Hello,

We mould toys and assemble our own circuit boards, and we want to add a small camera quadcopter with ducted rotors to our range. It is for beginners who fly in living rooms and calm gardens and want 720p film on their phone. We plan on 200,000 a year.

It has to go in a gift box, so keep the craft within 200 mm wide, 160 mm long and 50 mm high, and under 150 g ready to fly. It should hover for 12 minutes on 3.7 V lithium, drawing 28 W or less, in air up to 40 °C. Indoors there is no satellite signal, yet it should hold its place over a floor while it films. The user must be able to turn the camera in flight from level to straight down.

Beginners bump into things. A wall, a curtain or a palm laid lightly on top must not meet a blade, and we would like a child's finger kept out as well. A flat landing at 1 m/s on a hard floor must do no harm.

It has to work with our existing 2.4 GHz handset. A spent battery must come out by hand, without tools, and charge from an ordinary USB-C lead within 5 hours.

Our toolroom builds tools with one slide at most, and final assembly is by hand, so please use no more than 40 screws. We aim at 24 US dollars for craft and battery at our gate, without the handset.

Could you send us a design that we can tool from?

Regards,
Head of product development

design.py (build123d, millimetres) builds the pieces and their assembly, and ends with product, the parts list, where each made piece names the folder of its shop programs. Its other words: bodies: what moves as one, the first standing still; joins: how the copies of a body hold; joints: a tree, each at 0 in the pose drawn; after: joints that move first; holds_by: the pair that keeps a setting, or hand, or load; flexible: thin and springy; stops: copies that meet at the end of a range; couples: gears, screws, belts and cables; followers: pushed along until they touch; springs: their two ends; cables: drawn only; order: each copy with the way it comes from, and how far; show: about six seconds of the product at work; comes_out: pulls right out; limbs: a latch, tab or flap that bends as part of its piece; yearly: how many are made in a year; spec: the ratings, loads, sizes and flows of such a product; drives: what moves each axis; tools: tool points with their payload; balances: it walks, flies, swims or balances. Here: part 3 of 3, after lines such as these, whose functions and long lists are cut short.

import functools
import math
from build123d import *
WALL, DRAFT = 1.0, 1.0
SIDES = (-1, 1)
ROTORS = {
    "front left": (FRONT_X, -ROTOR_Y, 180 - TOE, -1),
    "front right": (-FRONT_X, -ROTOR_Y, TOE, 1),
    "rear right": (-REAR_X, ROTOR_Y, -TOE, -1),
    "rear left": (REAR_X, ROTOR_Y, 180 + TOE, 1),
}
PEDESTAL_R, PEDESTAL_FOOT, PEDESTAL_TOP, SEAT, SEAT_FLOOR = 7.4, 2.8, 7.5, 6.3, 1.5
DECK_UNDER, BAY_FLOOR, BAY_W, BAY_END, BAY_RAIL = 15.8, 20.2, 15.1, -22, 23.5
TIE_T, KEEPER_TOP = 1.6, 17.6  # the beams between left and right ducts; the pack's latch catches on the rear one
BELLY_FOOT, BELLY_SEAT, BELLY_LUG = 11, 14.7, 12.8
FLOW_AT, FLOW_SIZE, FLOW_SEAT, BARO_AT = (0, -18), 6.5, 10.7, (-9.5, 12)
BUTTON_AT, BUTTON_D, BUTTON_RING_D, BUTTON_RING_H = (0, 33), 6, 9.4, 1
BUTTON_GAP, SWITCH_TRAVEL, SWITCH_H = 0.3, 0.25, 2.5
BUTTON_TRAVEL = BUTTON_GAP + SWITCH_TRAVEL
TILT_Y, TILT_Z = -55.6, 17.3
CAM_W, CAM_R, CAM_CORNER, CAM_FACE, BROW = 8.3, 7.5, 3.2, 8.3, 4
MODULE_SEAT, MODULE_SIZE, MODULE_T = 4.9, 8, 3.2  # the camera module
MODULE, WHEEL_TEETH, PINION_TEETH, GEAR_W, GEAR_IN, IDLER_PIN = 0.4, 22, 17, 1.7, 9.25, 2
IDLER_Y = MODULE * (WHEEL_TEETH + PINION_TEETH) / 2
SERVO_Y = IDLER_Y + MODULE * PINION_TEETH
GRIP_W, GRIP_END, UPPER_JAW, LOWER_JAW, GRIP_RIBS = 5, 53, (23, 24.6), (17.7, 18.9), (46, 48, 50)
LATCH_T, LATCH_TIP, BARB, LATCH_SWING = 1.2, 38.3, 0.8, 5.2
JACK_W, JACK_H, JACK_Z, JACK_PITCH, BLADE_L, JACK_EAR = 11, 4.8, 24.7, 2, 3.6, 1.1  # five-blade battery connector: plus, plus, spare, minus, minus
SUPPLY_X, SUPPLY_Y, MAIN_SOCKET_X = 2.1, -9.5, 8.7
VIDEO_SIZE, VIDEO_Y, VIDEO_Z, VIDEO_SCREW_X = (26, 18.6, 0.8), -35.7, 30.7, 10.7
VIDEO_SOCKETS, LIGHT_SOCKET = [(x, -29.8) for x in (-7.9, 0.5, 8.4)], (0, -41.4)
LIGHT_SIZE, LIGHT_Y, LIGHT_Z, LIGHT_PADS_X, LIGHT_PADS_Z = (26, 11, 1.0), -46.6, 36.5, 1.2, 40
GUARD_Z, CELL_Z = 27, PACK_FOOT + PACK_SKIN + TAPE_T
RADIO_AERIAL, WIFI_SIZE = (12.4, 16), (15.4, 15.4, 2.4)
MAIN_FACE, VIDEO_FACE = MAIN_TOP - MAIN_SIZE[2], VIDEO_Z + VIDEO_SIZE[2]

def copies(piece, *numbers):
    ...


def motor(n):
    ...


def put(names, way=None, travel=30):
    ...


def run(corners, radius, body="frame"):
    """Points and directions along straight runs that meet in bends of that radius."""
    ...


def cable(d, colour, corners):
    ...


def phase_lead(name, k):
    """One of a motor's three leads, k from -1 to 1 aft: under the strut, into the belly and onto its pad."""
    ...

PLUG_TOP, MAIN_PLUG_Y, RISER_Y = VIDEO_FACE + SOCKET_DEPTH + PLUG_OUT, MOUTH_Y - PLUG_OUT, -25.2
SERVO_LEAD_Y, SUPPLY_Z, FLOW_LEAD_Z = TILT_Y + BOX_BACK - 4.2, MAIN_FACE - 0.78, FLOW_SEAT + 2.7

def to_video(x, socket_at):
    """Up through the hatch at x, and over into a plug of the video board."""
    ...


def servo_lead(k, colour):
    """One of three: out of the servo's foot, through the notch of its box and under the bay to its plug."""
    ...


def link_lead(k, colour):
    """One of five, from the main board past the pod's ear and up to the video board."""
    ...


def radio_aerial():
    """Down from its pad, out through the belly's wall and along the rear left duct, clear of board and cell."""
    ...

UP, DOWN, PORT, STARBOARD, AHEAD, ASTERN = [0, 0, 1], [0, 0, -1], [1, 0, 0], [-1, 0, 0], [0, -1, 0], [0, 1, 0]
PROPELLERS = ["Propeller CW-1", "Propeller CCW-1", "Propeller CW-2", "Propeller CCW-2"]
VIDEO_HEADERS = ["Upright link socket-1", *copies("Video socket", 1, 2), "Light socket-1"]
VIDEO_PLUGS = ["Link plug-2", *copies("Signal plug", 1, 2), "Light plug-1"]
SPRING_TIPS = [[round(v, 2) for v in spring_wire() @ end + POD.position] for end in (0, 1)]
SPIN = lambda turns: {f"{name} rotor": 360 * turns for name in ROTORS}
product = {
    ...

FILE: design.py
    "joints": [
        *[{"name": f"{name} rotor", "type": "hinge", "on": "frame", "moves": f"{name} rotor", "at": [x, y, SEAT + 3], "axis": [0, 0, hand]} for name, (x, y, _, hand) in ROTORS.items()],
        {"name": "camera tilt", "type": "hinge", "on": "frame", "moves": "camera", "at": [0, TILT_Y, TILT_Z], "axis": PORT, "range": [0, 90]},
        {"name": "idler", "type": "hinge", "on": "frame", "moves": "idler", "at": [-GEAR_IN, TILT_Y + IDLER_Y, TILT_Z], "axis": PORT},
        {"name": "pinion", "type": "hinge", "on": "frame", "moves": "pinion", "at": [-GEAR_IN, TILT_Y + SERVO_Y, TILT_Z], "axis": PORT},
        {"name": "button", "type": "slide", "on": "frame", "moves": "button", "at": [*BUTTON_AT, BELLY_FOOT + WALL], "axis": UP, "range": [0, BUTTON_TRAVEL]},
        # The switch's own dome brings its plunger back, and the button drops after it
        {"name": "switch", "type": "slide", "on": "frame", "moves": "switch", "at": [*BUTTON_AT, MAIN_FACE - SWITCH_H], "axis": UP, "range": [0, SWITCH_TRAVEL], "holds_by": ["Switch plunger-1", "Switch body-1"]},
        {"name": "pack", "type": "slide", "on": "frame", "moves": "pack", "at": [0, 10, GUARD_Z], "axis": ASTERN, "range": [0, 66], "comes_out": True, "after": {"latch": LATCH_SWING}},
    ],
    "limbs": [{"name": "latch", "of": "Pack tray-1", "box": [[-GRIP_W - 0.5, LATCH_TIP - 0.5, KEEPER_TOP - BARB - 0.3], [GRIP_W + 0.5, GRIP_END + 0.5, LOWER_JAW[1] + 0.7]], "at": [0, GRIP_END - LATCH_T / 2, LOWER_JAW[1] + 0.7], "axis": STARBOARD, "range": [0, LATCH_SWING]}],
    "springs": [{"copy": "Tilt spring-1", "from": ["frame", SPRING_TIPS[1]], "to": ["camera", SPRING_TIPS[0]]}],
    "stops": [
        {"joint": "button", "at": 0, "between": ["Power button-1", "Belly cover-1"]},
        {"joint": "switch", "at": SWITCH_TRAVEL, "between": ["Switch plunger-1", "Switch body-1"]},
        {"joint": "pack", "at": 0, "between": ["Pack tray-1", "Frame-1"]},
    ],
    "followers": [{"joint": "switch", "between": ["Switch plunger-1", "Power button-1"], "toward": -1}],
    "couples": [
        {"follows": "idler", "drive": "camera tilt", "ratio": -WHEEL_TEETH / PINION_TEETH, "between": ["Tilt idler-1", "Tilt wheel-1"]},
        {"follows": "pinion", "drive": "idler", "ratio": -1, "between": ["Tilt pinion-1", "Tilt idler-1"]},
    ],
    # A rotor takes 2.6 mN m at 16,000 rpm in hover. At full throttle the four lift 1.8 times the weight, down to a half-empty cell.
    "drives": [
        *[{"joint": f"{name} rotor", "by": [f"Motor stator-{n}", f"Motor bell-{n}"], "rated": 0.003, "peak": 0.0048, "speed": 130000} for n, name in enumerate(ROTORS, 1)],
        {"joint": "camera tilt", "by": ["Servo case-1", "Servo output-1"], "rated": 0.008, "peak": 0.02, "speed": 60},
    ],
    "tools": [{"on": "Camera front-1", "at": [0, TILT_Y - CAM_FACE, TILT_Z], "payload_kg": 0}],
    "balances": True,
    # Rails: VBAT, 3.7 V from the cell through its 30 A fuse, its protection, the blade connector and two 18 AWG leads: 7.5 A in hover,
    #   20 A at full throttle, where the controller caps it; a full cell could drive 26 A for an instant. The protection trips at 50 A or more when cold and over 37 A when hot.
    #   The controller eases the throttle before the cell sags under 3.3 V, and from 80 °C at its inertial sensor.
    #   VSW, the same behind the main board's switch transistor and 1.5 A fuse, 0.7 A: servo, video board and light.
    #   3.3 V, 0.1 A from the main board's regulator: controller, inertial sensor, barometer, radio.
    #   3.3 V, 0.4 A from the video board's step-down converter: Wi-Fi module and both cameras.
    # Motors: a processor and three half bridges each on the main board, three 26 AWG leads, 5 A at most; sensorless, no brake.
    #   The processor holds its rotor to 21,700 rpm and 4.8 mN m, and allows more than 3 mN m only in short bursts.
    # Servo: a timer output of the controller, by three leads. Its potentiometer is inside it.
    # Front camera: the Wi-Fi module's USB port, by a four-core lead through the left trunnion.
    # Downward camera: a serial input of the controller, by a lead to the video board and the link's fifth wire; it runs all the time.
    # Light: a transistor on the video board, by two leads. Video board: VSW and a serial link, by the link's other four wires.
    # Stop: the handset's stop or the power button ends the throttle signals, and the bridges open; pulling the pack isolates everything.
    # The pack is charged outside the craft, at 0.5 A from 5 V, by the charger behind its USB socket.
    "cables": [
        *[phase_lead(name, k) for name in ROTORS for k in (-1, 0, 1)],
        *[cable(1.5, colour, [(s * SUPPLY_X, BAY_END - 2.3, JACK_Z - JACK_H / 2), (s * SUPPLY_X, BAY_END - 2.3, SUPPLY_Z), (s * SUPPLY_X, SUPPLY_Y, SUPPLY_Z)]) for s, colour in zip(SIDES, ("black", "red"))],
        # Each camera's lead is a bundle of four fine cores
        {"d": 0.6, "finish": "black rubber", "through": [
            *run([(0, TILT_Y - MODULE_SEAT + MODULE_T, TILT_Z), (0, TILT_Y, TILT_Z), (CAM_W - 1.5, TILT_Y, TILT_Z)], 1.9, "camera"),
            *run([(CAM_W + 0.5, TILT_Y, TILT_Z), (10.8, TILT_Y, TILT_Z), (10.3, RISER_Y - 1.5, TILT_Z), (10.3, RISER_Y, 22), *to_video(10.3, VIDEO_SOCKETS[2])], 1.9)]},
        cable(0.6, "black", [(0, FLOW_AT[1] - FLOW_SIZE / 2, FLOW_LEAD_Z), (0, -23.4, FLOW_LEAD_Z), (5.6, -23.4, FLOW_LEAD_Z), (6.3, RISER_Y, 19), (6.3, RISER_Y, 30), *to_video(2, VIDEO_SOCKETS[1])]),
        *[link_lead(k - 2, colour) for k, colour in enumerate(("blue", "white", "green", "black", "red"))],
        *[servo_lead(k, colour) for k, colour in ((-1, "brown"), (0, "red"), (1, "orange"))],
        *[cable(0.6, colour, [(s * 0.5, LIGHT_SOCKET[1], PLUG_TOP), (s * 0.5, LIGHT_SOCKET[1], LIGHT_PADS_Z), (s * LIGHT_PADS_X, LIGHT_Y, LIGHT_PADS_Z)]) for s, colour in zip(SIDES, ("black", "red"))],
        # Aerials, a quarter wave each
        radio_aerial(),
        cable(0.6, "grey", [(WIFI_SIZE[0] / 2 - 0.7, -41.5, VIDEO_Z - 1.6), (14.6, -42.6, VIDEO_Z - 1.6), (14.6, -42.6, 38.5), (0, -44.6, 38.5)]),
    ],

    # Motor and battery leads are soldered on the controller's open face once it is screwed in; the other leads go in with their plugs
    # The pod is closed with the servo at the end of its travel and the camera 45 degrees up, where the spring is slack
    "order": [
        put("Frame-1"),
        *[put(motor(n), UP) for n in (1, 2, 3, 4)],
        put(copies("Motor screw", *range(1, 13)), DOWN, 10),
        put("Battery plug-1", UP),
        {"group": "controller", "steps": [
            put("Main board-1"),
            put(["Servo socket-1", "Link socket-1"], DOWN, 10),
            put(["Switch body-1", "Switch plunger-1"], DOWN, 10),
            put(copies("Damper", 1, 2, 3, 4), UP, 10)]},
        put("@controller", DOWN),
        put(copies("Board screw", 1, 2, 3, 4), DOWN, 20),
        {"group": "camera", "steps": [
            put("Camera front-1"),
            put("Lens trim-1", AHEAD, 10),
            put("Front camera-1", ASTERN, 15),
            put("Camera back-1", ASTERN, 15),
            put(copies("Camera screw", 1, 2), ASTERN, 15),
            put("Tilt wheel-1", STARBOARD, 10)]},
        {"group": "tilt drive", "steps": [
            put("Servo box-1"),
            put(["Servo case-1", "Servo output-1"], STARBOARD, 20),
            put("Tilt pinion-1", STARBOARD, 10)]},
        {"group": "pod", "steps": [
            put("Right cheek-1"),
            put("Tilt idler-1", PORT, 10),
            put("@camera", PORT, 15),
            put("@tilt drive", PORT),
            put("Box screw-1", STARBOARD, 10),
            put("Tilt spring-1", PORT, 10),
            put("Left cheek-1", PORT, 15),
            put("Box screw-2", PORT, 10)]},
        put("@pod", DOWN),
        put(copies("Short screw", 1, 2), DOWN, 20),
        put(["Servo plug-1", "Link plug-1"], None) | {"path": [[0, -3.2, 0], [0, 0, -20]]},
        {"group": "video", "steps": [
            put("Video board-1"),
            put("Wi-Fi module-1", DOWN, 10),
            put(VIDEO_HEADERS, UP, 10),
            put("Heat sink-1", DOWN, 10)]},
        put("@video", UP),
        put(copies("Short screw", 3, 4), UP, 15),
        put("Light board-1", UP, 15),
        {"group": "belly", "steps": [put("Belly cover-1"), put(["Power button-1", "Downward camera-1", "Barometer foam-1"], UP, 10)]},
        put("@belly", DOWN),
        put(VIDEO_PLUGS, UP, 15),
        {"group": "canopy", "steps": [put("Canopy-1"), put("Light panel-1", AHEAD, 10)]},
        put("@canopy", UP, 40),
        put([*copies("Nose screw", 1, 2), *copies("Body screw", 1, 2)], DOWN, 25),
        put(PROPELLERS, UP),
        put(copies("Propeller screw", *range(1, 9)), UP, 15),
        put(copies("Cage", 1, 2, 3, 4), UP),
        {"group": "cell", "steps": [put("Protection board-1"), put("Battery socket-1", AHEAD, 10), put("Charging socket-1", AHEAD, 10), put("Cell-1", ASTERN, 10)]},
        {"group": "pack", "steps": [put("Pack tray-1"), put("Cell tape-1", UP, 15), put("@cell", UP, 15), put("Pack lid-1", UP, 15)]},
        put("@pack", ASTERN, 70),
    ],
    "show": [
        {"move": {"button": BUTTON_TRAVEL}, "light": True, "seconds": 0.5},
        {"move": {"button": 0, **SPIN(2)}, "seconds": 1},
        {"move": {"camera tilt": 90, **SPIN(8)}, "seconds": 2, "steady": True},
        {"move": SPIN(11), "seconds": 1, "steady": True},
        {"move": {"camera tilt": 0, **SPIN(17)}, "seconds": 2, "steady": True},
    ],
    "spec": {"size": [179, 142, 44], "grams": 135, "volts": 3.7, "watts": 28, "run_hours": 0.2},
}
